Hand-over note: welding arm on a travelling gantry for shipyard panels

I visited a specialist maker of shipyard welding equipment that sells through dealers. Small yards still weld stiffeners onto flat plates by hand, kneeling. The maker wants a six-axis arc welding arm carried above the work by a travelling gantry, 200 a year.

**Work**
- Plates up to 4.5 m by 1.6 m lie on the hall floor, with stiffeners up to 150 mm high, welded on both sides.
- No fixtures. Plates are set down by eye and tacked joints stray by 5 mm; the wire must stay within 0.5 mm of the joint.
- Plates arrive by trolley over the long side opposite the gantry's drive. That side stays free of anything fixed.
- Payload is 6 kg, with its centre of mass up to 100 mm ahead of the tool flange.
- 350 A without pause, in a hall at up to 40 °C.
- 4.5 m of travel along the work in 12 s.
- It runs for hours unattended, from standard 15 kg wire spools.

**Site**
- The crane hook passes at 4.6 m.
- The floor may fall 5 mm along the machine.
- Spatter, grinding dust and hosing down: arm to IP56.
- The arm must not drop when power fails.
- Fitters climb up to service it; raised places guarded to ISO 14122-3.

**Delivery**
- Everything ships in 20-foot containers, each piece within 5.8 x 2.3 x 2.2 m. Complete mass under 5 t.
- Dealers' fitters must be able to replace any motor or reducer with a catalogue unit. The maker wants its own arm, not a bought one.
- Works cost is to stay under €60,000, without control cabinet and welding source, which stand apart.

The maker cuts, folds, welds, machines, grinds and paints in house. It buys from foundries, forges, gear cutters, moulders, extruders, printers, tube benders and electronics assemblers.

---

**A gantry with one free side**

The trolley settles the layout. A portal with two legs would be stiffer, but its second rail would lie where the plates come in. So I put one column on a floor track and let the beam reach out over the work from there.

The arm, its welding equipment and its carriage come to about 420 kg. At the outer end they hang 2.45 m from the column's axis: 420 × 9.81 × 2.45 = 10 kN m of tipping, 11 with the arm stretched outward. Wheels on a plain rail could lift, so the column rides on profile rails, which hold both ways. With the rails 780 mm apart, the couple is 11 / 0.78 = 14 kN, shared by two blocks rated 77.6 kN each. Behind the column the beam widens into a platform. Its 490 kg of plate, 1.24 m behind the axis, takes back 6 kN m, most of what the beam's own overhang adds.

The arm hangs beside the beam, 650 mm from its middle, which twists it with 420 × 9.81 × 0.65 = 2.7 kN m, and up to 0.9 more when the arm stretches away from it. An open I-section is soft in torsion, so the beam is a closed box, 700 wide and 430 high, of 8 mm S235. The arm's weight bends its free 1.9 m by only 0.07 mm (F L³ / 3 E I, with I = 5.9 × 10⁸ mm⁴). Column, rails and feet will give more than that, and only a measurement will say how much.

Container and cost both point to laser-cut plate, welded and bolted together. The track comes in two modules of 3.78 m, joined on a shared sleeper. Column and beam meet at a dowelled flange. Beam and platform are 4.55 m long and 1.96 m wide. Strips for rails and racks are welded on and milled after stress relief, so accuracy is cut in at the end, not held through the welding. Under each sleeper end a jack screw stands on an anchored floor plate and two M12 screws draw it down. I level from the floor's highest point.

**Hanging the arm**

From flange to wire tip the torch takes 650 mm, so with the torch upright the wrist's centre must come down to about 750 mm. An arm standing on the beam would have its shoulder at 3,130 mm and need 2,380 mm of drop. The links, 730 mm and then 200 by 930 mm, give 1,680. Raised, they would also strike the crane hook. Hung under the carriage, the shoulder lies at 1,840 mm and the drop is 1,090. That leaves a radius of 1.4 m about the first axis.

It also settles the vertical slide. The arm covers floor and stiffener heights by itself, so a slide would add a guide, a drive and a chain for nothing the brief asks. Leaving it out helps to stay under the €60,000.

Travel along the track is 5.08 m and along the beam 2.1 m, both by rack and pinion. For the track, a 3 kW servo with 9.55 N m, a 20 to 1 gearbox and a 75 mm pinion give 9.55 × 20 / 0.0375 = 5.1 kN, about 4.5 after losses. That moves 2.5 t at 1.8 m/s². At 0.5 m/s the motor turns at 2,550 rpm of its 4,500. Running into the stop at that speed brings 310 J; the buffer takes 700.

**The six joints**

The shoulder carries most. Stretched out level, on estimated masses, it holds 46 kg at 0.37 m, 28 at 0.73, 14 at 1.25, 3 at 1.68 and the 6 kg payload at 1.88: 71 kg m, or 700 N m. A 3 kW motor through a 121 to 1 cycloidal reducer gives 980, so I leave out a balancer. Its brake holds 16 × 121 = 1,900 N m before losses.

The first joint has a 2 kW motor beside the axis, since the lines need the middle. Gears of 24 and 80 teeth and a hollow 36 to 1 reducer give 120 to 1 and 740 N m. The reducer's main bearings take 4,900 N m for a moment, against 2,700 at the shoulder's peak and about 200 from the weight carried 170 mm off the axis. The elbow has 1 kW and 370 N m.

At the wrist, the payload asks 59 N × 0.2 m = 12 N m of the fifth joint, and the wrist's own weight about 1.5 more. Its strain wave unit gives 17. The motors for joints five and six sit inside the forearm and drive by belts, which keeps their mass back from the wrist and its middle open. The price is a long train to the flange: belt, mitre gears, spur gears. An eccentric bush and ground shims set its gears to mesh closely. The sixth joint also turns a little whenever the fifth moves, and the controller must correct for that.

Base, turret and upper arm are ductile iron, where stiffness counts and the lever is short. Elbow, forearm and wrist are A356 aluminium, because iron there would weigh 2.6 times as much at the far end of the shoulder's lever. All are sand cast: at 200 a year patterns pay and die-casting tools do not. Each needs draft and about 3 mm of stock on its machined faces, and all but the wrist, which is cast solid, need core openings. Gears are hobbed from case-hardening steel. Two covers and the harness guides are printed in PA12, with no tool to pay for.

Motors, reducers, rails, racks, belts and bearings are catalogue units. Motors locate by their spigots and come off with a few screws.

**Lines through the middle**

A torch cable slung outside the forearm would catch on stiffeners. I lead the 22 mm cable through the fourth joint, inside a steel sleeve of 32 mm bore that turns with the forearm and keeps it off the spinning input, and out through the 44 mm bore of the flange. The four wrist motor leads share the sleeve.

Twelve lines run down through the first joint in a 54 mm bore. A free loop of 800 mm above it, in the base, spreads the 168° of twist. Two cable chains serve the travels. The tighter bends at 125 mm, six times the thickest cable.

Plates set down by eye need finding, so a 3D camera hangs from a boom on the cross carriage and a laser seam sensor rides beside the torch. For unattended hours, a cleaning station with reamer and wire cutter stands on the column, and the wire spool rides on the turret.

**Building and servicing it**

Track modules are joined, levelled and anchored first; then come rails, carriage, column, beam and cross carriage. The arm is built apart, from the base out, then turned over, located on two pins and held by four M16 bolts. The encoders' cell sits behind its own hatch, and hand holes in column and beam let the lines be drawn in.

**Check against the brief**

- Working area: met on geometry. The travel exceeds the plate's length, and the arm passes over its whole width. Seams close to the column, and both sides of a 150 mm stiffener, are to be tried with both torch angles.
- Free long side: met by the gantry, which has nothing fixed there; the safety fence that the site needs must open on that side with a gate.
- Payload: met when held still, about 13 N m of 17 at the fifth joint and 700 of 980 at the shoulder; at full speed to be tested.
- Wire within 0.5 mm of the joint: to be tested, with the beam fully out.
- 350 A at 40 °C: to be tested. The 120 mm² cable is rated about 360 A in the bundle.
- 4.5 m in 12 s: met, about 9.3 s.
- Unattended running on 15 kg spools: provided for, to be tested.
- Hook at 4.6 m: met; the hand rail tops out at 3,805 mm, and the arm folded fully upward reaches about 4.1 m. But the hook passes only 1.9 m above the deck where fitters stand, so the crane must be locked off before anyone climbs up, and a yellow sign on the column beside the ladder says so.
- Floor fall of 5 mm: met; the hold-down screws then keep 9 mm of thread.
- IP56: to be tested. Lip seals, O-rings and foam gaskets close the arm.
- No drop on power failure: met by the brakes' ratings, before losses: 1,900 N m against 700 at the shoulder, 4 × 121 = 480 against about 170 at the elbow, 0.38 × 75 = 28 against 13 at the fifth joint; to be proved under load.
- ISO 14122-3: missed. The rail stands 1,105 mm above the deck and has a toe board 100 mm high, but guards only part of the beam's front edge. The rear edge and the platform are open. Fitters need a harness until rails close them. Before release, rails with toe boards must close every open edge of platform and beam, clear of the carriage and its cable chain and with a gate at the ladder. How much width that leaves to walk on the beam has to be worked out. Eight rungs lead up from the column's carriage, the first 292 mm above it and the rest 266 mm apart; ISO 14122-4 allows 300, and seven rungs would leave 302.5. But it also wants rungs at least 300 mm wide, normally 400, with their front 200 mm from the wall. These have 268 and 138, so wider and deeper ones must be drawn.
- Containers: met; the largest piece, the beam with its platform, is 4.55 x 1.96 x 0.45 m against 5.8 x 2.3 x 2.2, and rails and racks come in butted lengths.
- Mass under 5 t: met. The parts as drawn add up to about 4.3 t; weigh the first one.
- Catalogue drives: met for every motor and reducer unit; the spur gears of the first and sixth joints are the maker's own spares. To reach the screws of the fourth joint's reducer, fitters must take out the two motors in the forearm, cut out the foam baffle glued in ahead of them and fit a new one afterwards.
- Cost: not costed; the parts list must be priced against the €60,000 before release. Plate steelwork, no vertical slide, no balancer and sand castings serve it.

Other weak spots: the racks run open to dust, and only the track's has a grease pump. The sensor's leads hang free beside the elbow and can snag. Both racks still need covers, the beam's a grease feed, and the leads a guide past the elbow. At the far end of travel the platform overhangs the track by half a metre, which must be fenced; where the fence runs has to be worked out for each hall. The model still lacks this fence, the wider and deeper rungs, and the closing rails with their toe boards and ladder gate.

design.py (build123d, millimetres) builds the pieces and their assembly, and ends with product, the parts list, where each made piece names the folder of its shop programs. Its other words: bodies: what moves as one, the first standing still; joins: how the copies of a body hold; joints: a tree, each at 0 in the pose drawn; couples: gears, screws, belts and cables; cables: drawn only; order: each copy with the way it comes from, and how far; show: about six seconds of the product at work; stands: false if it is held, hung or bolted down; mounted: what a wall, door or bench holds; yearly: how many are made in a year; spec: the ratings, loads, sizes and flows of such a product; drives: what moves each axis; tools: tool points with their payload; tolerances: datums, sizes and fits that matter, by piece. Part 1 of 6:

FILE: design.py
"""Cantilever welding station: floor track, column and beam, with a six-axis hollow-wrist arm hung upside down from the cross carriage."""

import math
from bisect import bisect
from collections import defaultdict, namedtuple
from functools import cache
from itertools import accumulate

from build123d import *


UP, DOWN, AHEAD, BACK, LEFT, RIGHT = (0, 0, 1), (0, 0, -1), (1, 0, 0), (-1, 0, 0), (0, 1, 0), (0, -1, 0)
STANDING, HANGING = (Align.CENTER, Align.CENTER, Align.MIN), (Align.CENTER, Align.CENTER, Align.MAX)


def facing(at, way=UP, across=None):
    """The place of a face at `at` that looks along `way`."""
    return Plane(at, across or (LEFT if way[0] else AHEAD), way).location


def ring(face, circle, count, start=0):
    return [face * Rot(0, 0, start + k * 360 / count) * Pos(circle / 2, 0) for k in range(count)]


def grid(face, xs, ys=(0,)):
    return [face * Pos(x, y) for x in xs for y in ys]


def lifted(places, height):
    return [place * Pos(0, 0, height) for place in places]


def both(size):
    return -size / 2, size / 2


def row(length, pitch):
    return [(k + 0.5) * pitch for k in range(round(length / pitch))]


# ---- Fits and standard parts
PLAY, PRESS, LEAD_IN = 0.04, 0.03, 0.5  # off each pilot's diameter; interference of dowels (a third of it on bearing journals: k5); chamfer at each seat
DOWEL_PLAY = 0.1  # where a dowel and a second dowel or a spigot must go in at once
STOCK = 3  # machining stock on castings
EDGE_BREAK = 0.25  # on the cut edges of plates too large to tumble
SKIM = 0.5  # the carriages are levelled plate, ground after welding
SHOULDER, FLANGE_STOCK = 3.5, 5  # stock on the rail strips and the bolted flanges, milled once the weldments are straightened and stress-relieved
PITCH = {3: 0.5, 4: 0.7, 5: 0.8, 6: 1, 8: 1.25, 10: 1.5, 12: 1.75, 16: 2, 20: 2.5}
CLEAR = {3: 3.4, 4: 4.5, 5: 5.5, 6: 6.6, 8: 9, 10: 11, 12: 13.5, 16: 18}
HEAD = {3: 5.5, 4: 7, 5: 8.5, 6: 10, 8: 13, 10: 16, 12: 18, 16: 24}  # ISO 4762
WASHER = {4: (4.3, 9, 0.8), 5: (5.3, 10, 1), 8: (8.4, 16, 1.6), 16: (17, 30, 3)}  # ISO 7089
KEY = {8: (3, 1.2), 14: (5, 2), 19: (6, 2.5), 22: (6, 2.5), 40: (12, 3), 25: (3, 1.2), 60: (3, 1.2)}  # DIN 6885: width, height over the shaft; the last two are thin hollow shafts
BACKLASH, FINE_BACKLASH = 0.06, 0.008  # thinning of gear teeth, in modules, and that of J6's lapped gears: 3 arcmin at the flange
CROSS_PIN = 3 - PRESS / 3  # reamed through hub and shaft together
# A pair of dimples lines up at each axis's zero, arm upright and forearm ahead. That finds the motor's turn; the encoder's angle within it is on record from the calibration
MARK = 2.5

# ---- Bought drives
Motor = namedtuple("Motor", "frame length pilot spigot circle screw shaft reach grams name")
SERVO = "AC servo motor 220 V {}, top speed {} rpm, with shaft seal, 24 V brake {} N m and 17-bit absolute encoder"
MOTOR_3KW = Motor(130, 215, 110, 6, 145, 8, 22, 55, 12500, SERVO.format("3 kW, 9.55 N m, 130 frame", 4500, 16))
MOTOR_2KW = Motor(130, 195, 110, 6, 145, 8, 22, 55, 10500, SERVO.format("2 kW, 7.7 N m, 130 frame", 4500, 12))
MOTOR_1KW = Motor(80, 165, 70, 3, 90, 5, 19, 35, 4000, SERVO.format("1 kW, 3.8 N m, 80 frame", 4500, 4))
MOTOR_400W = Motor(60, 112, 50, 3, 70, 5, 14, 28, 1600, SERVO.format("400 W, 1.27 N m, 60 frame", 6000, 1.5))
MOTOR_100W = Motor(40, 96, 30, 2.5, 46, 4, 8, 22, 600, SERVO.format("100 W, 0.32 N m, 40 frame", 6000, 0.38))
MOTOR_GEARED = Motor(40, 124, 30, 2.5, 46, 4, 8, 28, 850, SERVO.format("100 W with planetary gearbox 10 to 1, 2.9 N m, 40 frame", 6000, 3.4))
Cycloid = namedtuple("Cycloid", "od circle count screw flange seat pilot length out out_circle out_count out_screw bore seal grams name")
J1_UNIT = Cycloid(250, 232, 14, 10, 24, 49, 199, 73, 170, 138, 9, 12, 72, (170, 190, 8), 19500, "cycloidal reducer, hollow size 100C, 36 to 1, 980 N m, main bearings 2450 N m, 4900 momentary")
J2_UNIT = Cycloid(221, 202, 12, 10, 20, 40, 182, 80, 160, 124, 12, 12, 44, (160, 175, 7), 13900, "cycloidal reducer, size 125N, 121 to 1, 1225 N m, main bearings 3430 N m")
J3_UNIT = Cycloid(159, 144, 12, 6, 19, 35, 128, 66, 112, 86, 9, 10, 40, (112, 122, 4), 6300, "cycloidal reducer, size 42N, 121 to 1, 412 N m, main bearings 1660 N m")
J1_RATIO, J2_RATIO, J3_RATIO, WAVE_RATIO, GEARBOX_RATIO = 36, 121, 121, 50, 20
MOTOR_FLANGE, INPUT_SCREW = {130: 12, 80: 8, 60: 8, 40: 7}, 22
O_RING, O_GROOVE, MOTOR_GROOVE, REDUCER_GROOVE = 2, (2.8, 1.6), 3, 10  # cord; width and depth of its groove; how far the grooves lie behind the flanges
FACE_RING, FACE_GROOVE = 1.5, (2, 1.2)  # the same for O-rings in a face: 20% squeeze, 74% fill
GASKET, GASKET_SEATED, SEAL_OVERSIZE = 1.5, 1, 0.3  # foam, squeezed by a third; rubber on a seal's diameters
RECESS = 4  # each reducer's output is centred this deep in its link
GREASE_WAYS, GREASE_WAY = ring(Pos(), 32, 3), 6  # through the carriers of J2 and J3, from the gear room to the outlet in the hub
GEARBOX_LENGTH, GEARBOX_FLANGE, GEARBOX_CIRCLE, GEARBOX_PILOT, GEARBOX_NOSE, GEARBOX_SHAFT, GEARBOX_REACH = 150, 14, 165, 130, 26, 40, 92  # the nose holds the front bearing, close to the pinion
Guide = namedtuple("Guide", "size width height pitch screw sink total block_width block_length holes block_screw kn")
GUIDE_45, GUIDE_35 = Guide(45, 45, 38, 105, 12, 17, 70, 86, 139, 60, 10, 77.6), Guide(35, 34, 29, 80, 8, 12, 55, 70, 112, 50, 8, 49.5)
RACK_MODULE, RACK_SIZE, RACK_PITCH_LINE, RACK_HOLES, RACK_SINK, TRAVEL_TEETH, TRAVEL_HUB = 3, 30, 17, 126, 9, 25, (64, 50)
BELT_PITCH, BELT_WIDTH, PULLEY_HUB, PULLEY_FACE = 5, 9, 1, 10.5  # HTD 5M
PULLEY_MIDDLE = PULLEY_HUB + 1 + PULLEY_FACE / 2

# ---- Track
TRACK_X, TRACK_FRONT, MODULE, TRACK_GAUGE = 2350, -2760, 3780, 780
GIRDER, GIRDER_WALL, GIRDER_Z, DECK_Z, DECK, TRACK_END = 120, 8, 51, 150, 5, 25
SLEEPER, SLEEPER_PITCH, FOOT_SPAN, JOINT_FOOT_SPAN = (1080, 130, 25), 615, 1016, 1056  # 110 MPa with 27 kN on one foot
# A foot: a jack screw lifts the sleeper's ribbed end off a plate that two M12 anchors hold to the floor, and two screws draw it down onto the jack
FLOOR_PLATE, ANCHORS, JACK, HOLD_DOWNS, FOOT_RIB, FOOT_RIB_SPAN = (80, 200, 15), grid(Pos(), (0,), both(164)), (20, 55), grid(Pos(), (0,), both(60)), (80, 46, 10), 104
# Both modules end on one wide sleeper with feet of its own; their shoes are bolted and dowelled to it before the rail seats are cut
JOINT_SLEEPER, JOINT_AT, SHOE, SHOE_BOLTS = (1110, 340, SLEEPER[2]), Pos(TRACK_X, TRACK_FRONT + MODULE), (56, 140, 25), grid(Pos(), (0,), both(88))
SHOES = grid(Pos(), both(TRACK_GAUGE + GIRDER + SHOE[0]), both(180))
ANCHOR_NOTCH = 32  # lets drill and socket through the wide sleeper to its floor plates' anchors
COVER_SHEET, COVER_SCREW_Z, COVER_SCREWS = 3, 125, row(MODULE, MODULE / 4)
COVER_FOLD = [(0, -25), (0, 150), (26, 176), (105, 176)]
STRIP_WIDTH, STRIP, RAIL_INSET, RACK_INSET, STOP_INSET = 140, 18 - SHOULDER, 30, 95, 65  # rail from the strip's edge; rack and stops from the rail
CARRIAGE, STOP_LUG, BUFFER_HEIGHT, BUFFER, OVERRUN = 25 - SKIM, (40, 48, 20), 28, (40, 30, 10, 18), 15  # a buffer: diameter, length, and those of its stud
TRACK_LUG, TRACK_BUFFER_HEIGHT, TRACK_BUFFER = (60, 62, 25), 43, (80, 80, 12, 25)  # stops 2.5 t from 0.5 m/s: 310 J, 18 kN
FAR_BUFFER = facing((2112, TRACK_FRONT + 2 * MODULE, 220), RIGHT)
TRACK_ENDS = [Pos(TRACK_X, TRACK_FRONT + 2 * k * MODULE, GIRDER_Z) * Rot(0, 0, 180 * k) * facing((0, 0, 0), RIGHT) for k in range(2)]
DOG, DOG_INSET, DOG_PAST, SWITCH, SWITCH_GAP = (80, 42, 12), 64, 5, (12, 65), 2  # the limit switches open DOG_PAST beyond each range's end
X_CARRIAGE, X_CARRIAGE_Y = (1170, 860), -865
PUMP_AT, PUMP_SCREWS, GREASE_NOZZLE = Pos(2560, -1200, 280), grid(Pos(), both(164)), Pos(2074, -1362, 280)
CHAIN_X, TRAY_Y, TRAY_LENGTH, TRAY_SHEET = 2315, -2600, 3500, 4
TRAY_BEARER, TRAY_BEARER_SPAN = (5, 25, TRAY_LENGTH), 176  # flat bars on edge, which bring the lying run's back level with the rollers
TRAY_Z = DECK_Z + TRAY_BEARER[1]
# On a long travel the chain's upper run sinks onto the lower one, and past that one's fixed end it runs on over three rollers
ROLLERS, ROLLER, ROLLER_AXLE, ROLLER_SPAN, ROLLER_HEIGHT, ROLLER_SHEET, ROLLER_BRACKET = grid(Pos(CHAIN_X, 1670, DECK_Z), (0,), (-610, 0, 610)), 32, 12, 196, 62, 4, 40
ROLLER_FOLD = [(s * (ROLLER_SPAN + ROLLER_SHEET) / 2, z) for s in (-1, 1) for z in (ROLLER_SHEET / 2, ROLLER_HEIGHT + 22)[::s]]
TRAY_FOLD = [(-102, 62), (-102, 0), (102, 0), (102, 62)]
Chain = namedtuple("Chain", "width height radius link fixed moving sag")  # the runs' lengths from the bend, and how far the upper one falls to its end
X_CHAIN, Y_CHAIN, CHAIN_WALL, CHAIN_END, CHAIN_SCREWS = Chain(190, 50, 165, 80, 3200, 800, 0), Chain(170, 55, 125, 75, 1650, 675, 16), 5, 30, both(90)  # bends of 6 cable diameters or more
X_CHAIN_AT = facing((CHAIN_X, -2350, TRAY_Z + TRAY_SHEET), UP, LEFT)
CHAIN_ARM_SHEET, X_ARM_WIDTH, Y_ARM_WIDTH, X_ARM_WINDOW, X_ARM_SILL, X_ARM_CORNER = 6, 190, 140, (116, 142), 30, 14
TRAY_AT = facing((CHAIN_X, TRAY_Y + TRAY_LENGTH, TRAY_Z + TRAY_SHEET / 2), RIGHT)
X_CHAIN_ARM_FOLD, X_ARM_AT = [(80, 3), (0, 3), (-60, 226), (-190, 226)], facing((CHAIN_X - X_ARM_WIDTH / 2, -1435, 280), AHEAD)
X_ARM_SCREWS = grid(X_ARM_AT * facing((56, 0, X_ARM_WIDTH / 2), LEFT), (0,), CHAIN_SCREWS)

# ---- Column and beam
PLATE, COLUMN_PLATE, FLANGE, HEAD_PLATE, COLUMN_FOOT = 8, 10, 15, 20, (660, 750, 20)  # wall thicknesses
BEAM_TIP, BEAM_ROOT, BEAM_FRONT, BEAM_WIDTH, BEAM_Z, BEAM_HEIGHT = -395, 3030, -1000, 700, 2270, 430
BEAM_LENGTH, BEAM_REAR, BEAM_Y, BEAM_TOP, WEB_HEIGHT = BEAM_ROOT - BEAM_TIP, BEAM_FRONT + BEAM_WIDTH, BEAM_FRONT + BEAM_WIDTH / 2, BEAM_Z + BEAM_HEIGHT, BEAM_HEIGHT - 2 * PLATE
BEAM_AT = Pos(BEAM_TIP + BEAM_LENGTH / 2, BEAM_Y, BEAM_Z + BEAM_HEIGHT / 2)
DIAPHRAGMS = (-330, 510, 1360, 1900, 2620)
PLATFORM = (1120, 1960)
COLUMN_WIDTH, COLUMN_DEPTH, COLUMN_Z, HAUNCH_Z, HAUNCH = 620, 570, 300, 1770, 255
COLUMN_Y, COLUMN_HEIGHT = BEAM_FRONT + COLUMN_DEPTH / 2, BEAM_Z - FLANGE - HEAD_PLATE - COLUMN_Z
COLUMN_FOOT_AT, COLUMN_FRONT_AT, MAINS_HOLE_Z = Pos(TRACK_X, COLUMN_Y, COLUMN_Z - COLUMN_FOOT[2]), facing((TRACK_X, BEAM_FRONT + COLUMN_PLATE, COLUMN_Z), RIGHT), 535
COLUMN_REAR_AT, HAUNCH_AT = COLUMN_FRONT_AT * Pos(0, 0, COLUMN_PLATE - COLUMN_DEPTH), COLUMN_FRONT_AT * Pos(0, 0, 2 * COLUMN_PLATE - COLUMN_DEPTH)
HAUNCH_FOLD = [(5 - COLUMN_WIDTH / 2, 0), (5 - COLUMN_WIDTH / 2, HAUNCH_Z - COLUMN_Z + 1), (7 - COLUMN_WIDTH / 2 - HAUNCH, COLUMN_HEIGHT - 2.5)]
BEAM_TOP_AT, WEBS_AT = BEAM_AT * Pos(0, 0, WEB_HEIGHT / 2), [BEAM_AT * facing((0, s * (BEAM_WIDTH / 2 - PLATE), 0), (0, s, 0)) for s in (-1, 1)]
HEAD_FLANGE, HEAD_FLANGE_X, GUSSET, GUSSETS = (1000, 828), 2270, 12, (2027, 2360, 2693)
HEAD_BOLTS = grid(Pos(0, BEAM_Y, BEAM_Z), (1945, 2185, 2425, 2665), both(768))
FOOT_BOLTS = grid(Pos(TRACK_X, COLUMN_Y, COLUMN_Z), (-285, -95, 95, 285), both(670))
HEAD_DOWELS, FOOT_DOWELS = [HEAD_BOLTS[0] * Pos(140, 0), HEAD_BOLTS[-1] * Pos(-140, 0)], [FOOT_BOLTS[0] * Pos(95, 0), FOOT_BOLTS[-1] * Pos(-95, 0)]  # reamed once Y is square to X
HAND_HOLES = [facing((TRACK_X, BEAM_FRONT + COLUMN_DEPTH, 2000), LEFT), Pos(TRACK_X, -425, BEAM_TOP)]  # to draw the lines up through column and beam
HAND_HOLE, HAND_HOLE_COVER, HAND_HOLE_SCREWS = (200, 140), (240, 180, 3), grid(Pos(), both(212), both(152))
CAP_TIP, CAP_LENGTH, CAP_SHEET = -690, 327, 3
CAP_AT = Pos(CAP_TIP, BEAM_Y, BEAM_Z)
CAP_FOLD = [(CAP_LENGTH, (BEAM_WIDTH + CAP_SHEET) / 2), (CAP_SHEET / 2, (BEAM_WIDTH + CAP_SHEET) / 2), (CAP_SHEET / 2, -(BEAM_WIDTH + CAP_SHEET) / 2), (CAP_LENGTH, -(BEAM_WIDTH + CAP_SHEET) / 2)]
CAP_SCREWS = [grid(facing((-378, y, BEAM_Z + BEAM_HEIGHT / 2), way), (0,), both(236)) for y, way in ((BEAM_FRONT, RIGHT), (BEAM_REAR, LEFT))]
POSTS = [facing((x, BEAM_FRONT, 2630), RIGHT) for x in (-204, 289, 732, 1180, 1540, 2037)]
POST, POST_FOOT, POST_DROP, POST_LENGTH, HAND_RAIL = (42, 3), (96, 96, 8), 45, 1190, (50, 30, 2, 2340)  # ISO 14122-3: 1100 above the deck
KNEE_RAIL, KNEE_RAIL_HEIGHTS, TOE_BOARD = (6, 40, HAND_RAIL[3]), (360, 720), (6, 100, HAND_RAIL[3])
POST_SCREWS = [Pos(-34, -34), Pos(34, 34)]
RUNGS = [facing((2298, BEAM_FRONT, z), RIGHT) for z in (2434, 2168, 1902, 1636, 1370, 1104, 838, 572)]  # ISO 14122-4: 300 apart at most; the lowest passes just over the cables
RUNG, RUNG_SPAN, RUNG_REACH, RUNG_BEND, RUNG_FOOT, RUNG_SCREWS = 20, 288, 120, 50, (48, 64, 8), both(44)
CRANE_SIGN, CRANE_SIGN_AT, CRANE_SIGN_SCREWS = (140, 200, 3), facing((2570, BEAM_FRONT, 1750), RIGHT), grid(Pos(), both(116), both(176))
TERMINAL_BOX, SUPPLY_BOX, BOX_SCREWS = Pos(TRACK_X, BEAM_Y, BEAM_TOP), Pos(2525, -2480, DECK_Z + DECK) * Rot(0, 0, 90), grid(Pos(), both(160), both(180))
INLET_PLATE, INLET_OPENING, INLET_PLATE_AT, INLET_PLATE_SCREWS = (480, 204, DECK), (420, 160), SUPPLY_BOX * Pos(90, 0, -DECK), grid(Pos(), both(456), both(176))  # lifts out with box and inlets
TRAVEL_BATTERY, TRAVEL_BATTERY_SCREWS = SUPPLY_BOX * Pos(-235, 170, -DECK), grid(Pos(), (0,), both(88))
DECK_HOLE, DECK_OPENING, MAINS_HOLE_AT = Pos(2290, 1360, DECK_Z), 200, facing((CHAIN_X, BEAM_FRONT, MAINS_HOLE_Z), RIGHT)
CABLE_HOLE, BEAM_HOLE, HOSE_HOLE, HOSE_HOLE_AT = 150, facing((TRACK_X, BEAM_Y, BEAM_Z), DOWN), 60, Pos(TRACK_X, -830, BEAM_TOP)
INLETS, BULKHEAD_HOLE = [*grid(SUPPLY_BOX, (195, 255), both(60)), SUPPLY_BOX * Pos(152, 0)], 20.4  # welding current, gas, coolant out and back, air
TRACK_EARTH, BEAM_EARTH, LUG = SUPPLY_BOX * Pos(-240, -40, -DECK), TERMINAL_BOX * Pos(-250, 120), 3
Y_CHAIN_AT, Y_CHAIN_RISE = Pos(-755, BEAM_REAR - Y_CHAIN.width / 2, BEAM_TOP), 2 * Y_CHAIN.radius - Y_CHAIN.sag

# ---- Torch cleaning station, tilted toward the arm: x counts toward the column
CLEANER_TILT, CLEANER_SHEET, CLEANER_DEPTH, CLEANER_REACH, CLEANER_WALL = 13, 8, 140, 226, (TRACK_X - COLUMN_WIDTH / 2, -530, 868)
CLEANER_FOLD = [(-CLEANER_SHEET / 2, -150), (-CLEANER_SHEET / 2, 0), (-CLEANER_SHEET / 2 - CLEANER_REACH * math.cos(math.radians(CLEANER_TILT)), -CLEANER_REACH * math.sin(math.radians(CLEANER_TILT)))]
CLEANER_BRACKET_AT, CLEANER_AT = Pos(CLEANER_WALL) * facing((0, CLEANER_DEPTH / 2, 0), RIGHT), Pos(CLEANER_WALL) * Pos(-CLEANER_SHEET / 2, 0) * Rot(0, -CLEANER_TILT, 0) * Pos(-20, 0, CLEANER_SHEET / 2)
CLEANER_WALL_SCREWS, CLEANER_SCREWS = grid(Pos(CLEANER_WALL) * facing((0, 0, -94), BACK), both(90), both(68)), grid(facing((-120, 0, 0), DOWN), both(140), both(100))
CLEANER_BASE, REAMER_AT, CLEANER_PORTS = 16, Pos(-150, 0), [(-70, 40, 8), (-24, 40, 7)]  # air hose and control lead
CUTTER_TOP, CUTTER_SCREWS, BLADE_PLATE = 176, grid(facing((-220, 0, 0), DOWN), (0,), both(90)), 6
BLADE_SCREWS = grid(Pos(-206, 6, CUTTER_TOP), (0,), both(44))
CLEANER_HOLE, CLEANER_HOLE_AT, CLEANER_WAYS = 40, facing((1975, BEAM_FRONT + COLUMN_DEPTH, 2100), LEFT), [(-9, 0, 8), (9, 0, 7)]

# ---- The two travel axes: x runs along the rails, z stands on their seats. Rails and racks are sold in butted lengths and drawn as one
Travel = namedtuple("Travel", "frame guide gauge wheelbase rail rack drive switch range strip")  # rail, rack: start and length; strip: as much of a seat as is milled in one set-up
X_AXIS = Travel(facing((TRACK_X, X_CARRIAGE_Y, GIRDER_Z + GIRDER + STRIP), UP, RIGHT), GUIDE_45, TRACK_GAUGE, 860, (-5665, 6405), (-4783, 5418), 385, 260, (-4985, 100), MODULE / 2)
Y_AXIS = Travel(facing((0, BEAM_REAR + STRIP, 2490), LEFT), GUIDE_35, 300, 300, (-360, 2640), (-360, 2640), 0, 130, (-100, 2000), 880)
Y_CARRIAGE_FACE = BEAM_REAR + STRIP + GUIDE_35.total + CARRIAGE
Y_CHAIN_ARM_FOLD, Y_ARM_AT = [(3, -18), (3, Y_CHAIN_RISE - 3), (-264, Y_CHAIN_RISE - 3)], facing((-190, Y_CARRIAGE_FACE, BEAM_TOP), AHEAD)
Y_ARM_SCREWS = grid(Y_ARM_AT * facing((0, 2, Y_ARM_WIDTH / 2), AHEAD), (0,), CHAIN_SCREWS)
Y_CARRIAGE_OUTLINE = [(-480, 220), (-480, 40), (-240, -130), (-240, -235), (240, -235), (240, 220)]
SHELF, SHELF_RIB, SHELF_RIB_SPAN = (470, 420), (400, 400, 12), 430

# ---- Camera boom
BOOM, BOOM_WALL, BOOM_X, BOOM_Z, BOOM_LENGTH, BOOM_POST, BOOM_FOOT = 120, 4, -380, 2090, 755, 280, (200, 140, 10)
BOOM_FOOT_AT = facing((BOOM_X, Y_CARRIAGE_FACE, 2360), LEFT)
BOOM_SCREWS, BOOM_END, BOOM_GUSSET = grid(Pos(), both(164), both(100)), 5, (110, 6)
BOOM_NOSE, BOOM_NOSE_WALL, BOOM_NOSE_LENGTH, BOOM_NOSE_Z, CAMERA_X, CAMERA_Y = 50, 6, 250, 2070, -352, -998
BOOM_AT = facing((BOOM_X, Y_CARRIAGE_FACE + BOOM_FOOT[2] + BOOM, BOOM_Z), RIGHT)
BOOM_NOSE_AT = BOOM_AT * Pos(CAMERA_X - BOOM_X, BOOM_NOSE_Z - BOOM_Z, BOOM_LENGTH + BOOM_END)
FRAME_SHEET, FRAME_HEIGHT, FRAME_WIDTH, FRAME_FLARE, FRAME_DEPTHS = 6, 187, 128, (84, 13), (44, 84)  # the flare: its height, and how far it spreads each way
FRAME_WINDOWS, FRAME_WINDOW, FRAME_CHEEKS, FRAME_FRONT = ((14, 62), (86, 128), (138, 173)), 92, 108, 24
CAMERA_AT, CAMERA_OUTLINE, CAMERA_HEIGHT = Pos(CAMERA_X, CAMERA_Y, BOOM_NOSE_Z - BOOM_NOSE / 2 - FRAME_HEIGHT), [(-104, -32), (-40, -58), (82, -34), (82, -18), (62, 56), (-104, 56)], 104
FRAME_AT = CAMERA_AT * facing((0, -FRAME_FRONT, 0), RIGHT)
FRAME_TOP_SCREWS, FRAME_FOOT_SCREWS = grid(CAMERA_AT * facing((0, 2, FRAME_HEIGHT), DOWN), (0,), both(24)), grid(CAMERA_AT, both(60), (36,))

# ---- The arm's axes. Each link is drawn as on an upright arm: x ahead, y left, z away from the base
SHOULDER_OUT, SHOULDER_UP, UPPER_ARM, ELBOW_OFFSET, FOREARM, WRIST = 170, 430, 730, 200, 930, 100
POSE = {"J1": 40, "J2": 117, "J3": -14, "J4": 0, "J5": 76, "J6": 45}  # J2 counts from level, ahead
LIMITS = {"J1": (-168, 168), "J2": (-50, 170), "J3": (-78, 150), "J4": (-190, 190), "J5": (-110, 130), "J6": (-190, 190)}
BASE_AT = Pos(0, 0, BEAM_Z) * Rot(180, 0, 0) * Rot(0, 0, 90)
TURRET_AT = BASE_AT * Rot(0, 0, -POSE["J1"])
ARM_AT = TURRET_AT * Pos(SHOULDER_OUT, 0, SHOULDER_UP) * Rot(0, 90 - POSE["J2"], 0)
ELBOW_AT = ARM_AT * Pos(0, 0, UPPER_ARM) * Rot(0, -POSE["J3"], 0)
FOREARM_AT = ELBOW_AT * Pos(0, 0, ELBOW_OFFSET) * Rot(POSE["J4"], 0, 0)
WRIST_AT = FOREARM_AT * Pos(FOREARM, 0, 0) * Rot(0, -POSE["J5"], 0)
TOOL_AT = WRIST_AT * Rot(POSE["J6"], 0, 0) * facing((WRIST, 0, 0), AHEAD)

# A seat is a machined, stepped bore: its face, how far the cut clears above it, then (diameter, depth) of each step
# ---- Base
FOOT, FOOT_HEIGHT, BOLT_SQUARE, DOWELS = 384, 18, 335, ((130, 170), (-130, -170))
# The drum flows out into four corner feet: rows are z, the width across the flats, and the corners' radius
FOOT_ROWS = [(17, FOOT, 26), (28, 378, 60), (42, 373, 104), (60, 369, 143), (82, 366, 167), (110, 363, 177), (186, 358, 178)]
FOOT_ROOM = [(-20, 348, 112), (20, 346, 116), (50, 344, 150), (80, 341, 168), (92, 322, 160)]
DRUM_HEIGHT, BOX_REAR, BOX_WIDTH, BOX_HEIGHT = FOOT_ROWS[-1][0], -297, 320, 150
RATING_PLATE, RATING_PLATE_AT, RATING_PLATE_SCREWS = (54, 88, 1), Pos(-261, -100, BOX_HEIGHT), grid(Pos(), both(44), both(78))
BASE_DECK = (95, 120)
J1_AT, J1_UNDER, PANEL_AT = facing((0, 0, BASE_DECK[1] - RECESS), DOWN), facing((0, 0, BASE_DECK[0]), DOWN), facing((BOX_REAR, 0, BOX_HEIGHT / 2), BACK)
BASE_BOLTS = grid(Pos(0, 0, FOOT_HEIGHT), both(BOLT_SQUARE), both(BOLT_SQUARE))
BASE_DOWELS = [facing((x, y, 0), DOWN, (x, y, 0)) for x, y in DOWELS]
PIN_SHANK = 10
SLEEVE, SLEEVE_BORE, SLEEVE_LENGTH, SLEEVE_FLANGE, SLEEVE_SCREWS = 60, 54, 158, (100, 5), ring(Pos(), 84, 4, 45)
PANEL, PANEL_OPENING, PANEL_SCREWS = (312, 144, 4), (284, 112), grid(Pos(), (-140, -5, 140), both(130))
PLATE_AT = PANEL_AT * Pos(0, 0, GASKET_SEATED)
SOCKETS, SOCKET_SCREWS, WELD_STUD, GAS_INLET = [Pos(112, 0), Pos(52, 0)], grid(Pos(), both(32), both(130)), Pos(-57, 22), Pos(-108, 22)
BULKHEADS = [WELD_STUD, GAS_INLET, GAS_INLET * Pos(0, -44), WELD_STUD * Pos(0, -44)]  # the last two carry the coolant
WELDING_SOCKET, COUPLING = (26, 42), (16, 22, 6)  # diameter, length, bore
BASE_EARTH = Pos(-261, 110, BOX_HEIGHT - STOCK / 2) * Rot(0, 0, 90)
BASE_RINGS = [(Pos(0, 0, BASE_DECK[1] - RECESS), 90), (J1_UNDER, 64)]  # O-rings under the reducer and the sleeve: face and bore
HATCH, HATCH_OPENING, HATCH_AT = (62, *PANEL[1:]), (48, 104), Pos(PANEL_SCREWS[2].position.X, 0, PANEL[2] + GASKET_SEATED)  # comes off alone with the encoders' cell
HATCH_SCREWS = [Pos(0, at.position.Y) for at in PANEL_SCREWS[2:4]]
BOARD, BOARD_AT, BOARD_SCREWS, STANDOFF = (100, 44, 1.6), facing((0, 0, 0), DOWN, LEFT), grid(Pos(), both(90), both(34)), 8
BOARD_PLUG, CELL_HOLDER, CELL_PEGS = Pos(24, -15, BOARD[2] + 6), Pos(0, 9, BOARD[2]), [Pos(-23.25, 6), Pos(23.25, -6)]
BASE_SEATS = [(Pos(0, 0, BASE_DECK[1]), 6, (196, 0), (J1_UNIT.out, RECESS), (SLEEVE, 30)), (J1_UNDER, 6, (164, 0)), *[(at, 24, (32, 0)) for at in BASE_BOLTS], (BASE_EARTH, 6, (22, 0))]

# ---- Turret: rows are z, then x and y from and to, and fullness
TURRET_ROWS = [(190, -178, 178, -178, 178, 2), (226, -178, 180, -178, 178, 2), (256, -174, 205, -177, 177, 2.05), (293, -150, 247, -174, 174, 2.15), (336, -70, 277, -170, 170, 2.4), (386, 20, 293, -170, 170, 2.9),
               (SHOULDER_UP + 127, 43, 297, -170, 170, 3.6)]
# Seen from ahead, as y and z: the shroud's crescent edge round the J2 motor, and the flank that rises to the J2 reducer
CRESCENT, FLANK, TURRET_WALL = [(200, 298), (130, 300), (84, 312), (46, 344), (24, 394), (19, 450), (24, 510), (34, 570)], [(-200, 240), (-150, 250), (-100, 272), (-68, 298), (-58, 330)], 12
J1_MODULE, J1_PINION, J1_WHEEL, J1_WHEEL_Z, J1_WHEEL_WIDTH, J1_WHEEL_BORE, J1_TUBE, WHEEL_SCREWS = 2, 24, 80, 200, 18, 72, 70, ring(Pos(), 92, 6)
J1_PINION_WIDTH, J1_PINION_HUB, J1_PINION_LENGTH = 22, 40, 42
TURRET_FLOOR, SHOULDER_RING, MOTOR_FACE = 250, 250, 8
J1_CASE, J1_MOTOR = J1_AT * Pos(0, 0, -J1_UNIT.seat), Pos(-J1_MODULE * (J1_PINION + J1_WHEEL) / 2, 0, TURRET_FLOOR)
J1_BEARING, J1_BEARING_DEPTH, J1_SEAL = (70, 90, 10), 59, (60, 80, 8)
SHOULDER_FACE, ELBOW_FACE = -91, -105  # the upper arm's two joint faces
J2_AT, J2_MOTOR = facing((SHOULDER_OUT, SHOULDER_FACE - RECESS, SHOULDER_UP), RIGHT), facing((SHOULDER_OUT, MOTOR_FACE, SHOULDER_UP), LEFT)
J2_CASE = J2_AT * Pos(0, 0, -J2_UNIT.seat)
J2_STOP_RADIUS, J2_STOPS, DUST_SCREWS, DUST_COVER = 142, (-63, 183), ring(Pos(), 236, 4, 45), 34
J1_STOP_AT, STOP_PIN, J2_STOP_PIN = facing((182, 0, 204), AHEAD), (24, 26, 16), (30, 26, 20)  # diameter, length, stud: under 550 MPa at the drives' peak torque
WELL_CLAMP, WELL_CLAMP_SCREWS = Pos(0, 0, TURRET_FLOOR + STOCK), grid(Pos(), (0,), both(84))
WELL_BORE, WELL_COLLAR = 64, 8  # the turret's bore round the sleeve, and how far the entry plate's sealing collar goes into it
SPOOL_PAD, SPOOL_PAD_SCREWS = facing((30, 180, 256), LEFT), grid(Pos(), both(76), both(32))
TURRET_PLUGS = [J2_MOTOR * Pos(0, 77), *grid(Pos(5, 0, TURRET_FLOOR + STOCK), (0,), both(136))]  # grease ports
TURRET_SEATS = [(J1_CASE, 8, (264, 0), (J1_UNIT.pilot, 25), (172, J1_BEARING_DEPTH), (J1_BEARING[1], J1_BEARING_DEPTH + J1_BEARING[2]), (J1_SEAL[1], 78), (WELL_BORE, 94)),
                (J1_MOTOR, 9, (176, 0), (MOTOR_2KW.pilot, 7), (60, 57)),
                (J2_CASE, 60, (SHOULDER_RING + 8, 0), (J2_UNIT.pilot, 43), (50, 68)), (J2_MOTOR, 6, (180, 0), (MOTOR_3KW.pilot, 7)),
                (SPOOL_PAD, 6, (140, 0)), (J1_STOP_AT, 6, (50, 0))]
SPOOL_AT, BRACKET, SPOOL_SCREWS = facing((-80, 180, 498), LEFT), 8, ring(Pos(), 64, 3, 90)

# ---- Upper arm: rows are z, then y and x from and to, and fullness
ARM_ROWS = [(0, -176, -100, -100, 100, 5), (70, -192, -108, -96, 96, 5), (150, -216, -130, -84, 84, 4.5), (230, -232, -148, -76, 76, 4), (350, -236, -150, -70, 70, 4), (470, -226, -143, -66, 66, 4), (580, -203, -127, -64, 64, 4), (660, -180, -115, -68, 68, 4.5), (730, -166, -113, -72, 72, 5)]
ARM_WALL, ARM_CORE_HOLES, ARM_CORE_HOLE = 9, (223, 468), 28
CORE_PLUGS = [facing((0, y, z), LEFT) for y, z in zip((-147, -143), ARM_CORE_HOLES)]
Hub = namedtuple("Hub", "z d face back wall mouth unit")
HUBS = Hub(0, 222, SHOULDER_FACE, -188, 22, 156, J2_UNIT), Hub(UPPER_ARM, 166, ELBOW_FACE, -178, 20, 112, J3_UNIT)
HUB_RINGS = [(facing((0, h.face - RECESS, h.z), LEFT), bore) for h, bore in zip(HUBS, (90, 64))]
CAP_RINGS = [(facing((0, h.back, h.z), RIGHT), h.mouth + 4) for h in HUBS]
HUB_CAP, HUB_CAP_RIM, HUB_DISH = 3, 32, (44, 5)
HUB_PLUGS = [facing((0, h.face - RECESS - h.wall + HUB_DISH[1], h.z), RIGHT) for h in HUBS]  # grease outlets
STOP_PINS = [facing((0, SHOULDER_FACE, J2_STOP_RADIUS), LEFT), facing((42, ELBOW_FACE, UPPER_ARM - 91), LEFT)]
ARM_CLAMPS, CLAMP_SCREWS = [facing((0, -238, z), RIGHT) for z in (210, 480)], grid(Pos(), (0,), both(30))
ARM_SEATS = [*[(facing((0, h.face, h.z), LEFT), 8, (h.d + 4, 0), (h.unit.out, RECESS)) for h in HUBS], *[(at, 8, (40, 0)) for at in STOP_PINS], *[(at, 8, (56, 0)) for at in ARM_CLAMPS],
             *[(facing((0, h.back, h.z), RIGHT), 20, (h.mouth + HUB_CAP_RIM + 2, 0), (h.mouth, 20), (h.mouth - 3, h.face - RECESS - h.wall - h.back)) for h in HUBS]]

# ---- Elbow: rows are x, then z and y from and to, and fullness
ELBOW_REAR, ELBOW_FRONT, ELBOW_BULKHEAD, ELBOW_WALL, ELBOW_BARREL = -85, 173, (-52, -36), 8, 166
ELBOW_ROWS = [(ELBOW_REAR - STOCK, 54, 270, -66, 72, 2.8), (-30, 53, 282, -80, 82, 2.6), (55, 53, 287, -86, 87, 2.5), (100, 66, 287, -86, 86, 2.35), (140, 98, 285, -85, 85, 2.1), (ELBOW_FRONT, 118, 282, -82, 82, 2)]
J3_AT, J3_MOTOR = facing((0, ELBOW_FACE - RECESS, 0), RIGHT), facing((0, MOTOR_FACE, 0), LEFT)
J3_CASE, J3_STOPS = J3_AT * Pos(0, 0, -J3_UNIT.seat), (30, 128)
J4_AT, J4_BEARING_AT, J4_BEARING = facing((ELBOW_FRONT - 40, 0, ELBOW_OFFSET), AHEAD), facing((ELBOW_BULKHEAD[0], 0, ELBOW_OFFSET), BACK), (60, 78, 10)
J4_FLANGE, J4_BODY, J4_OUTPUT, J4_INPUT, J4_BORE = (147, 11), (115, 32.5), (97, 25), (54, 39.5), 36  # size 32 hollow unit: diameter, distance from its seat
J4_CASE_SCREWS, J4_OUT_SCREWS, J4_IN_SCREWS = ring(Pos(), 132, 12), ring(Pos(), 72, 12), ring(Pos(), 45, 6)
Belt = namedtuple("Belt", "driven driver teeth")
J4_BELT, J5_BELT, J6_BELT = Belt(48, 32, 80), Belt(30, 20, 174), Belt(24, 20, 210)


def pitch_radius(teeth):
    return teeth * BELT_PITCH / (2 * math.pi)


def centres(belt):
    """The distance between a belt's two pulleys."""
    free = (belt.teeth - (belt.driven + belt.driver) / 2) * BELT_PITCH
    return (free + math.sqrt(free ** 2 - 8 * (pitch_radius(belt.driven) - pitch_radius(belt.driver)) ** 2)) / 4


J4_BELT_AT, J4_PULLEY_LIFT = J4_BEARING_AT * Rot(0, 0, 90), 8
J4_KEY = (3, 3, 10)  # 26 MPa on its flank at the motor's peak torque
J4_KEY_AT = facing((J4_BEARING[0] / 2 + KEY[J4_BEARING[0]][1] - J4_KEY[1], 0, J4_PULLEY_LIFT + J4_KEY[2] / 2), AHEAD, UP)
J4_MOTOR, MOTOR_PLATE, J4_PADS = J4_BELT_AT * Pos(centres(J4_BELT), 0), 4, (-51, 40)
J4_PLATE_SCREWS, J4_PAD_FACES = grid(Pos(), (-34, -14), J4_PADS), [((-43, -5), (y - 10, y + 10), 5) for y in J4_PADS]
J4_WINDOW, ELBOW_LEAD_HOLES = (both(64), (-44, 32)), [facing((ELBOW_BULKHEAD[0] + 3, y, z), BACK) for y, z in ((50, 163), (-45, 160))]
LEAD_PLUG, J3_MOTOR_RING = (16, 13, 24), (J3_MOTOR, 74)  # the wrist leads' two plugs: thread, its length, height
ELBOW_COVER_AT, ELBOW_COVER, ELBOW_COVER_BOSS = facing((ELBOW_REAR, 0, 0), BACK), 28, 14
ELBOW_GROMMET = Pos(0, -ELBOW_OFFSET, ELBOW_COVER + 4)
ELBOW_COVER_SCREWS = [Pos(y, -z) for y, z in ((0, 263), (52, 232), (53, 92), (0, 60), (-48, 91), (-47, 230))]
INSULATION, BUSH = 6, (12, 18, 2)  # the disc under the feeder's bracket; its bushes: diameter, and that and the height of the flange
FEEDER_PAD, FEEDER_PAD_SCREWS, FEEDER_SCREWS = facing((-102, MOTOR_FACE, 0), LEFT), ring(Pos(), 36, 3, 180), grid(facing((-235, MOTOR_FACE + INSULATION, 40), RIGHT), both(120), both(70))
FEEDER_BRACKET_AT, FEEDER_FOOT_SCREWS = FEEDER_PAD * Pos(0, 0, INSULATION), grid(Pos(-210, 76, 100), both(80))
FEEDER_OUTLINE, FEEDER_SIDES, WIRE_AT = [(-272, 100), (-148, 100), (-135, 136), (-135, 228), (-162, 256), (-258, 256), (-285, 228), (-285, 136)], (-40, 22), facing((0, 0, ELBOW_OFFSET), AHEAD)
FEEDER_FLOOR = facing((-210, -14, ELBOW_OFFSET), LEFT)
FEED_ROLLS, LEVER_PIVOT, TENSIONERS = grid(FEEDER_FLOOR, both(52), both(31)), FEEDER_FLOOR * Pos(0, 18), grid(FEEDER_FLOOR, both(100), (15,))
JUNCTION_AT, JUNCTION_SCREWS = facing((88, 36, 58), DOWN), grid(Pos(), (0,), both(36))
JUNCTION_PAD = [(55, 58, 118, -4, 66, 3.5), (70, 54, 121, -10, 68, 3.2), (90, 48, 124, -20, 70, 3), (118, 42, 126, -30, 70, 2.6)]
ELBOW_PLUG = facing((0, -35, 2 - ELBOW_BARREL / 2), DOWN)
ELBOW_SEATS = [(J3_CASE, 14, (ELBOW_BARREL + 4, 0), (J3_UNIT.pilot, 34), (44, 88)), (J3_MOTOR, 6, (104, 0), (MOTOR_1KW.pilot, 4)), (FEEDER_PAD, 8, (72, 0)),
               (J4_AT, 46, (153, 0), (J4_BODY[0], 18)), (J4_BEARING_AT, 6, (96, 0), (J4_BEARING[1], J4_BEARING[2]), (72, 20)), (JUNCTION_AT, 6, (56, 0), (24, 32)), (ELBOW_PLUG, 6, (24, 0)), *[(at, 6, (22, 0)) for at in ELBOW_LEAD_HOLES]]

# ---- Forearm: a tube that opens at one side and runs on as a single blade; rows as for the elbow
FOREARM_FLANGE, FOREARM_ROOT, FOREARM_MOUTH, FOREARM_SCREWS, J4_SLEEVE = (150, 16), ELBOW_FRONT + 2, 92, ring(Pos(), 130, 8, 22.5), (35 + PRESS / 3, 32, 260)
FOREARM_DOWELS, J4_SLEEVE_AT, SLEEVE_BEARING, J4_TUBE_END = ring(Pos(), 130, 2), facing((FOREARM_ROOT + 2, 0, 0), BACK), (35, 55, 10), 29
FOREARM_SINK = 7  # the flange is screwed to the forearm from behind, so that no screw shows
BAFFLE, BAFFLE_AT, BAFFLE_WAY = 20, facing((595, 0, 0), AHEAD), (26, -4)  # shuts the motors' room off from the scoop
BLADE_FACE, BLADE_RADIUS = -70, 53
FOREARM_ROWS = [(FOREARM_ROOT - STOCK, -82, 82, -82, 82, 2), (195, -78, 78, -78, 78, 2), (230, -68, 68, -69, 68, 2), (268, -62, 63, -68, 62, (2.2, 2)), (320, -60, 64, -86, 61, (3, 2)), (390, -56, 70, -112, 61, (5.5, 2)), (480, -56, 72, -114, 61, (6, 2.1)),
                (640, -60, 75, -114, 58, (7, 2.1)), (760, -53, 72, -114, 46, (8, 2.1)), (855, -48, 62, -114, 36, (8, 2.1)), (915, -53, 54, -114, 30, (8, 2.1)), (FOREARM + BLADE_RADIUS, -53, 53, -114, 30, (8, 2.1))]
FOREARM_ROOM = [(FOREARM_ROOT + FOREARM_FLANGE[1] + 2, -62, 62, -62, 62, 2), (228, -59, 59, -60, 59, 2), (270, -54, 55, -60, 54, (2.3, 2)), (330, -52, 57, -76, 54, (3, 2)), (400, -49, 63, -79, 54, (6, 2)),
                (585, -51, 66, -79, 53, (6, 2.1)), (660, -51, 64, -68, 50, (2.8, 2.1)), (760, -38, 50, -62, 36, 2.1), (830, -20, 26, -58, 20, 2)]
SCOOP = [(620, 70), (655, 8), (735, -42), (825, BLADE_FACE)]
CHANNEL_FLOOR, CHANNEL_DEPTH, CHANNEL_LENGTH, CHANNEL_RADII, CHANNEL_TILT = -91, 13, 496, (31, 28), 2.2  # the belts' channel
SIDE = Pos(FOREARM, 0, 0) * Rot(0, CHANNEL_TILT, 0) * facing((0, CHANNEL_FLOOR, 0), RIGHT, BACK)
J5_POCKET, J5_SUNK, J5_PULLEY_LIFT, J6_PULLEY_LIFT = ((-45, 52), both(50), 7), 7, 0.5, 14
J5_MOTOR, J6_MOTOR = SIDE * Pos(centres(J5_BELT), 0, -J5_SUNK), SIDE * Pos(centres(J6_BELT), 0)
WRIST_PLATE_SCREWS, WRIST_WINDOW, WRIST_WINDOW_DEPTH = [Pos(39, 0), Pos(-31, -15), Pos(-31, 15)], ((-22, 32), both(44), 7), 15
SIDE_COVER, SIDE_COVER_RIM, SIDE_COVER_WALL, SIDE_REBATE = 20, 12, 4, 3.4
SIDE_COVER_SCREWS = [Pos(-CHANNEL_RADII[0] - 6, 0), Pos(CHANNEL_LENGTH + CHANNEL_RADII[1] + 6, 0), *[Pos(x, s * (CHANNEL_RADII[0] + 6 - x * (CHANNEL_RADII[0] - CHANNEL_RADII[1]) / CHANNEL_LENGTH)) for x in (62, 248, 434) for s in (1, -1)]]
J5_AT, J5_UNIT, J5_SHAFT, J5_CASE_SCREWS = facing((0, BLADE_FACE + 2, 0), RIGHT), (90, 19), (25, 3, 37), ring(Pos(), 82, 8, 22.5)  # size 20 flat hollow unit, from its output face
J5_SEAT, J5_SCREWS, CROSS_BEARING = Pos(FOREARM, 0, 0) * J5_AT * facing((0, 0, J5_UNIT[1]), DOWN), [at for at in ring(Pos(), 50, 12) if abs(at.position.Y) > 20], (10, 19, 5)
FOREARM_ROOT_AT, LEAD_CLIP = facing((FOREARM_ROOT, 0, 0), BACK), facing((440, 60, 8), LEFT)
FOREARM_SEATS = [(FOREARM_ROOT_AT, 8, (FOREARM_FLANGE[0] + 20, 0)), (facing((FOREARM, BLADE_FACE, 0), LEFT), 1, (J5_UNIT[0] + 4, 0), (J5_UNIT[0], J5_UNIT[1] - 2), (54, 25)), (LEAD_CLIP, 4, (16, 0))]

# ---- Wrist: one cheek that flows into the ring
J6_MODULE, J6_PINION, J6_WHEEL, J6_TEETH = 1, 18, 78, (68, 76.5)
MITRE_MODULE, MITRE_TEETH, MITRE_FRONT, MITRE_BACK, MITRE_PIN = 1.25, 20, 11, 22, 18
J6_OFFSET = J6_MODULE * (J6_PINION + J6_WHEEL) / 2
WRIST_BACK, WRIST_FACE, CHEEK, CHEEK_RADIUS = 58, 86, (J5_AT.position.Y, -26), 45
WRIST_ROWS = [(-42, -69, -29, -19, 19, 2.4), (-34, -71, -27, -30, 30, 2.8), (-20, -72, -26, -40, 40, 3.4), (0, -72, -26, -CHEEK_RADIUS, CHEEK_RADIUS, 3.6), (20, -72, -24, -48, 48, 3.3), (35, -72, -16, -51, 51, 2.9),
              (46, -72, 0, -53, 53, 2.6), (53, -72, 22, -54, 54, 2.3), (59, -72, 43, -55, 55, 2.15), (67, -71, 54, -56, 56, 2.1), (79, -69, 57, -57, 57, 2), (WRIST_FACE + 5, -62, 55, -55, 55, 2)]
J6_BEARING, J6_SEAL, J6_REAR_SEAL, PINION_BEARING, PLUG_CAP = (70, 86, 8), (75, 90, 5), (50, 58, 4), (10, 22, 6), (30, 5)
PINION_BUSH, ECCENTRIC, BUSH_SHIM, MITRE_SHIM = (27, 42), 0.15, (21, 26, 0.5), (10.1, 13, 1)
J6_AT, PINION_BORE_AT, CAP_RING, CAP_RING_SCREWS = facing((WRIST_FACE, 0, 0), AHEAD), facing((-38, -J6_OFFSET, ECCENTRIC), BACK), (109, 8), ring(Pos(), 100, 8, 22.5)
BUSH_SCREW, WRIST_PORT = facing((43, CHEEK[0], ECCENTRIC), RIGHT), facing((WRIST_BACK, 35, 0), BACK)
WRIST_SEATS = [(J6_AT, 6, (180, 0), J6_BEARING[1:], (82, 19), (J6_REAR_SEAL[1], 23), (51, 64)), (PINION_BORE_AT, 8, (70, 0), (PLUG_CAP[0], 58), (PINION_BUSH[0], 102 + BUSH_SHIM[2]), (21, 115.5)),
               (J5_AT, 8, (210, 0), (PLUG_CAP[0], 20)), (WRIST_PORT, 8, (10, 0))]
TOOL_SPIGOT, TOOL_BORE, TOOL_SCREWS, TOOL_DOWEL = (62, 6), 44, ring(Pos(), 56, 8, 22.5), Pos(0, 28)
FLANGE_SCREWS = [at for k, at in enumerate(ring(Pos(), 53, 8)) if k != 2]

# ---- Welding equipment
ADAPTER, ADAPTER_SINK, TORCH_SCREWS = (92, 12), 6.5, ring(Pos(), 80, 4, 67.5)
TORCH_MOUNT, TORCH_NECK, TORCH_BEND, TORCH_ANGLE, TORCH_NOZZLE, STICK_OUT = 145, 480, 100, 35, 110, 15
NOZZLE_AT = Pos(0, TORCH_BEND, TORCH_NECK) * Rot(-TORCH_ANGLE, 0, 0) * Pos(0, -TORCH_BEND)
SENSOR_SHEET, SENSOR_SCREWS, SENSOR_AT, SENSOR_BRACKET_SCREWS = 5, grid(Pos(), both(60)), facing((94, 25, 112), LEFT), grid(facing((0, 25, 36), LEFT), (52,), both(22))
SENSOR_PLUGS = grid(facing((0, 38, -25), LEFT), (8, 28))
SPOOL, SPOOL_OFFSET, SPOOL_OUTLET = (270, 100), 66, Pos(0, 0, 80) * Rot(0, 0, -125) * facing((208, 0, 0), AHEAD)
SPINDLE, DRUM_FLANGE, SPOOL_PIN = 25, 5, Pos(44.5, 0)  # ISO 544 spool: bore 50.5, driving hole at 44.5
GUARD_SCREWS = ring(facing((0, 0, -DRUM_FLANGE - 4), DOWN), 78, 3)
WORK, WORK_AT, STIFFENER = (370, 800, 25), Pos(375, -290, 0), (112, 12, 80)

# ---- Ways of the cables and hoses: a place in a guide, gland or grommet, and the line's diameter
HARNESS, SIGNALS, WELD_CABLE, HOSE, TORCH_CABLE, EARTH = 20, 14, 20, 8, 22, 6
ARM_LINES = HARNESS, WELD_CABLE, HOSE, HOSE, HOSE, 8, 6, 6  # harness, welding current, gas, coolant out and back, feeder, seam sensor
GUIDE_WAYS = [(*at, d) for at, d in zip([(-19, 32), (20, 32), *[(x, 54) for x in (-26, -15, -4, 7, 17, 26)]], ARM_LINES)]
J1_WAYS = [(*at, d) for at, d in zip([(-14, 0), (5, -15), (-10, -18), (2, 0), (11, 3), (2, 10), (21, 4), (20, -5)], ARM_LINES)]
J1_MOTOR_WAYS = [(-4, 20, 9), (-13, 17, 6), (7, 19, 9), (16, 15, 6)]  # power and encoder of J1 and of J2
J1_LOOP = 3 * HARNESS
HOSE_WAYS = [(0, 12, WELD_CABLE), (8, -4, HOSE), (-4, -9, HOSE), (5, -18, HOSE)]
TRUNK_GLANDS = [(-34, 12, HARNESS), (-20, -24, SIGNALS)]
X_GLANDS = [(0, 44, 12), (24, 28, 7), (24, 4, 5), (24, -30, 5), (2, -48, 7)]  # motor, encoder, limit switch, grease pump, torch cleaning station
SUPPLY_GLANDS, TRACK_EARTH_GLAND, BATTERY_GLAND = [(40, 30, HARNESS), (0, 30, SIGNALS)], (-40, 24, EARTH), (60, 58, 5)
Y_GLANDS = [(-14, 24, 18), (-50, 24, SIGNALS), (14, 24, EARTH), (60, 24, 10), (36, 24, 7), (36, 56, 5), (58, 56, 7)]  # the arm's power, signals and earth; motor, encoder, limit switch, camera
BEAM_EARTH_GLAND, BOX, BOX_WALL, GLAND = (12, 56, EARTH), (240, 160, 80), 3, 20
BOX_SIDE, TERMINALS = facing((-BOX[0] / 2, 0, 0), AHEAD), ((-90, 50), both(BOX[1] - 2 * BOX_WALL), (14, 66))


# ======== Flowing bodies
def outline(x, y0, y1, z0, z1, n, mid, slope, side):
    """The outline across X at x: y0 to y1 wide at height mid, z0 to z1 high. n: 2 an ellipse, 3 full, 6 nearly square; (above, below) if they differ. Both halves lean in from mid by slope, the draft."""
    y, half, edges = (y0 + y1) / 2, (y1 - y0) / 2, []
    for high, power in zip((z1 - mid, z0 - mid), n if isinstance(n, tuple) else (n, n)):
        if abs(high) < 1e-6:
            edges.append(Edge.make_line((x, y1, mid), (x, y0, mid)))
            continue
        lean = min(slope * abs(high), 0.6 * half)
        turns = [k * math.pi / 400 for k in range(401)]
        rise = [abs(math.sin(t)) ** (2 / power) if 0 < k < 400 else 0 for k, t in enumerate(turns)]
        fine = [Vector(x, y + (half - lean * r) * math.copysign(abs(math.cos(t)) ** (2 / power), math.cos(t)), mid + high * r) for t, r in zip(turns, rise)]
        run = [0, *accumulate((b - a).length for a, b in zip(fine, fine[1:]))]
        spots = [(bisect(run, s := run[-1] * k / 12) - 1, s) for k in range(1, 12)]
        points = [fine[0], *(fine[i] + (fine[i + 1] - fine[i]) * ((s - run[i]) / (run[i + 1] - run[i])) for i, s in spots), fine[-1]]
        ways = [Vector(0, -lean, way * high).normalized() * (run[-1] / 12) for way in (1, -1)]
        edges.append(Edge.make_spline(points, ways, parameters=list(range(13)), scale=False))
    return Wire([edges[side < 0], Edge.make_line((x, y0, mid), (x, y1, mid))] if side else edges)


def rounded(s, depth, how):
    """Rows that close the end s over depth: a "dome", a barrel about "y" or "z" (which narrows at its tip, for draft), or "flat" with an edge of that radius."""
    x, y0, y1, z0, z1, n, mid = s
    y, out = (y0 + y1) / 2, []
    for f in (0.12, 0.2, 0.3, 0.4, 0.5, 0.6, 0.7, 0.8, 0.87, 0.93, 0.97, 0.99, 1):
        fy, fz = {"dome": (f, f), "y": (1, f), "z": (f, 1 - (1 - f) ** 4 * 1.3), "flat": (1, 1)}[how]
        edge = abs(depth) * (1 - f) * (how == "flat")
        out.append((x + depth * (1 - math.sqrt(1 - f * f)), y + (y0 - y) * fy + edge, y + (y1 - y) * fy - edge, mid + (z0 - mid) * fz + edge, mid + (z1 - mid) * fz - edge, n, mid))
    return out


def even(rows):
    """Rows at even steps, on curves that pass through the given ones and never overshoot them: a loft through uneven sections bulges."""
    flat = [(*r[:5], *(r[5] if isinstance(r[5], tuple) else (r[5], r[5])), r[6]) for r in rows]
    steps = [math.hypot(b[0] - a[0], max(abs(v - u) for u, v in zip(a[1:5], b[1:5]))) for a, b in zip(flat, flat[1:])]
    rates = [[(v - u) / h for u, v in zip(a, b)] for a, b, h in zip(flat, flat[1:], steps)]
    slopes = [rates[0], *([2 * p * q / (p + q) if p * q > 0 else 0 for p, q in zip(a, b)] for a, b in zip(rates, rates[1:])), rates[-1]]
    out, count = [], min(max(round(sum(steps) / 15), 20), 40)
    for i in range(count):
        s, k = i * sum(steps) / (count - 1), 0
        while k < len(steps) - 1 and s > steps[k]:
            s, k = s - steps[k], k + 1
        t, h = s / steps[k], steps[k]
        r = [(1 + 2 * t) * (1 - t) ** 2 * a + t * (1 - t) ** 2 * h * p + t * t * (3 - 2 * t) * b + t * t * (t - 1) * h * q for a, b, p, q in zip(flat[k], flat[k + 1], slopes[k], slopes[k + 1])]
        out.append((*r[:5], (r[5], r[6]), r[7]))
    return out


def laid(rows, wall, start, end, past):
    rows = [(*r[:5], r[5] if len(r) > 5 else 2.5, r[6] if len(r) > 6 else (r[3] + r[4]) / 2) for r in rows]
    if wall:
        slope = lambda k, i: (rows[min(k + 1, len(rows) - 1)][i] - rows[max(k - 1, 0)][i]) / (rows[min(k + 1, len(rows) - 1)][0] - rows[max(k - 1, 0)][0])
        rows = [(r[0], *(r[i] + wall * math.hypot(1, slope(k, i)) * (1 if i % 2 else -1) for i in range(1, 5)), *r[5:]) for k, r in enumerate(rows)]
    for way, how in ((1, start), (-1, end)):
        first, rest = (rows[0], rows[1:]) if way > 0 else (rows[-1], rows[-2::-1])
        first = (first[0] + way * (wall if how else -past * bool(wall)), *first[1:])
        rows = ((rounded(first, way * max(how[0] - wall, 1), how[1]) if how else [first]) + rest)[::way]
    return even(rows)


def body(rows, wall=0.0, start=None, end=None, side=0, past=1.0, draft=1.5, at=Plane.XY):
    """A smooth solid along X through rows (x, y0, y1, z0, z1, n, mid); n and mid may be left off; mid = z0 (a flat bottom) is for solid bodies with square or dome ends only.
    start, end: (depth, "dome", "y", "z" or "flat") closes that end inside the first or last x, round or with an edge radius, and the next row lies further in than depth; None cuts it square and leaves it open.
    With wall: the room inside, which runs past an open end. side: 1 or -1 gives only what lies above or below mid; a room then reaches 1 past it, so that a half shell is the one less the other. at: where X, Y and Z lie."""
    rows = [(*r[:6], r[6] - side * bool(wall)) for r in laid(rows, wall, start, end, past)]
    near = [(rows[max(k - 1, 0)], rows[min(k + 1, len(rows) - 1)]) for k in range(len(rows))]
    steep = [min(math.hypot(1, max(abs(b[1] - a[1]), abs(b[2] - a[2])) / (b[0] - a[0])), 4) for a, b in near]
    return Solid.make_loft([at * outline(*r, math.tan(math.radians(draft)) * s, side) for r, s in zip(rows, steep)])


def flowing(rows, along, across, **words):
    """A body through rows, parted in the plane of `along` and `across`; each row's last pair of sizes is measured along the remaining axis."""
    plane = Plane((0, 0, 0), along, Vector(along).cross(Vector(across)))
    sign = sum(plane.z_dir)
    return body([(x, a, b, *sorted((sign * c, sign * d)), n, 0) for x, a, b, c, d, n in rows], at=plane, **words)


def squared(rows, ruled=False):
    """A body up z through squares with round corners."""
    return Solid.make_loft([Pos(0, 0, z) * rectangle(both(width), both(width), radius).wire() for z, width, radius in rows], ruled)


# ======== Features, added to the part that is being built
def turned(profile, at=Pos(), mode=Mode.ADD, blend=0):
    """Revolves (radius, height) points about z of `at`; `blend` rounds the corners that lie off the axis."""
    with BuildSketch(Plane(at * Plane.XZ.location)) as half:
        with BuildLine():
            Polyline(*profile, close=True)
        make_face()
        if blend:
            fillet([v for v in half.vertices() if v.X > 0], blend)
    revolve(half.sketch, Axis(at.position, Plane(at).z_dir), mode=mode)


def steps(*sizes, bore=0):
    """The profile of a round piece from (diameter, from, to) steps, with a lead-in at both ends."""
    points = [p for d, a, b in sizes for p in ((d / 2, a), (d / 2, b))]
    (r0, z0), (r1, z1), c = points[0], points[-1], LEAD_IN
    inside = [(bore / 2 + c, z1), (bore / 2, z1 - c), (bore / 2, z0 + c), (bore / 2 + c, z0)] if bore else [(0, z1), (0, z0)]
    return [(r0 - c, z0), (r0, z0 + c), *points[1:-1], (r1, z1 - c), (r1 - c, z1), *inside]


def disc(d, low, high, at=Pos(), mode=Mode.ADD):
    with Locations(at * Pos(0, 0, low)):
        Cylinder(d / 2, high - low, align=STANDING, mode=mode)


def rectangle(xs, ys, radius=0):
    with BuildSketch() as plan:
        with Locations((sum(xs) / 2, sum(ys) / 2)):
            Rectangle(xs[1] - xs[0], ys[1] - ys[0])
        if radius:
            fillet(plan.vertices(), radius)
    return plan.sketch
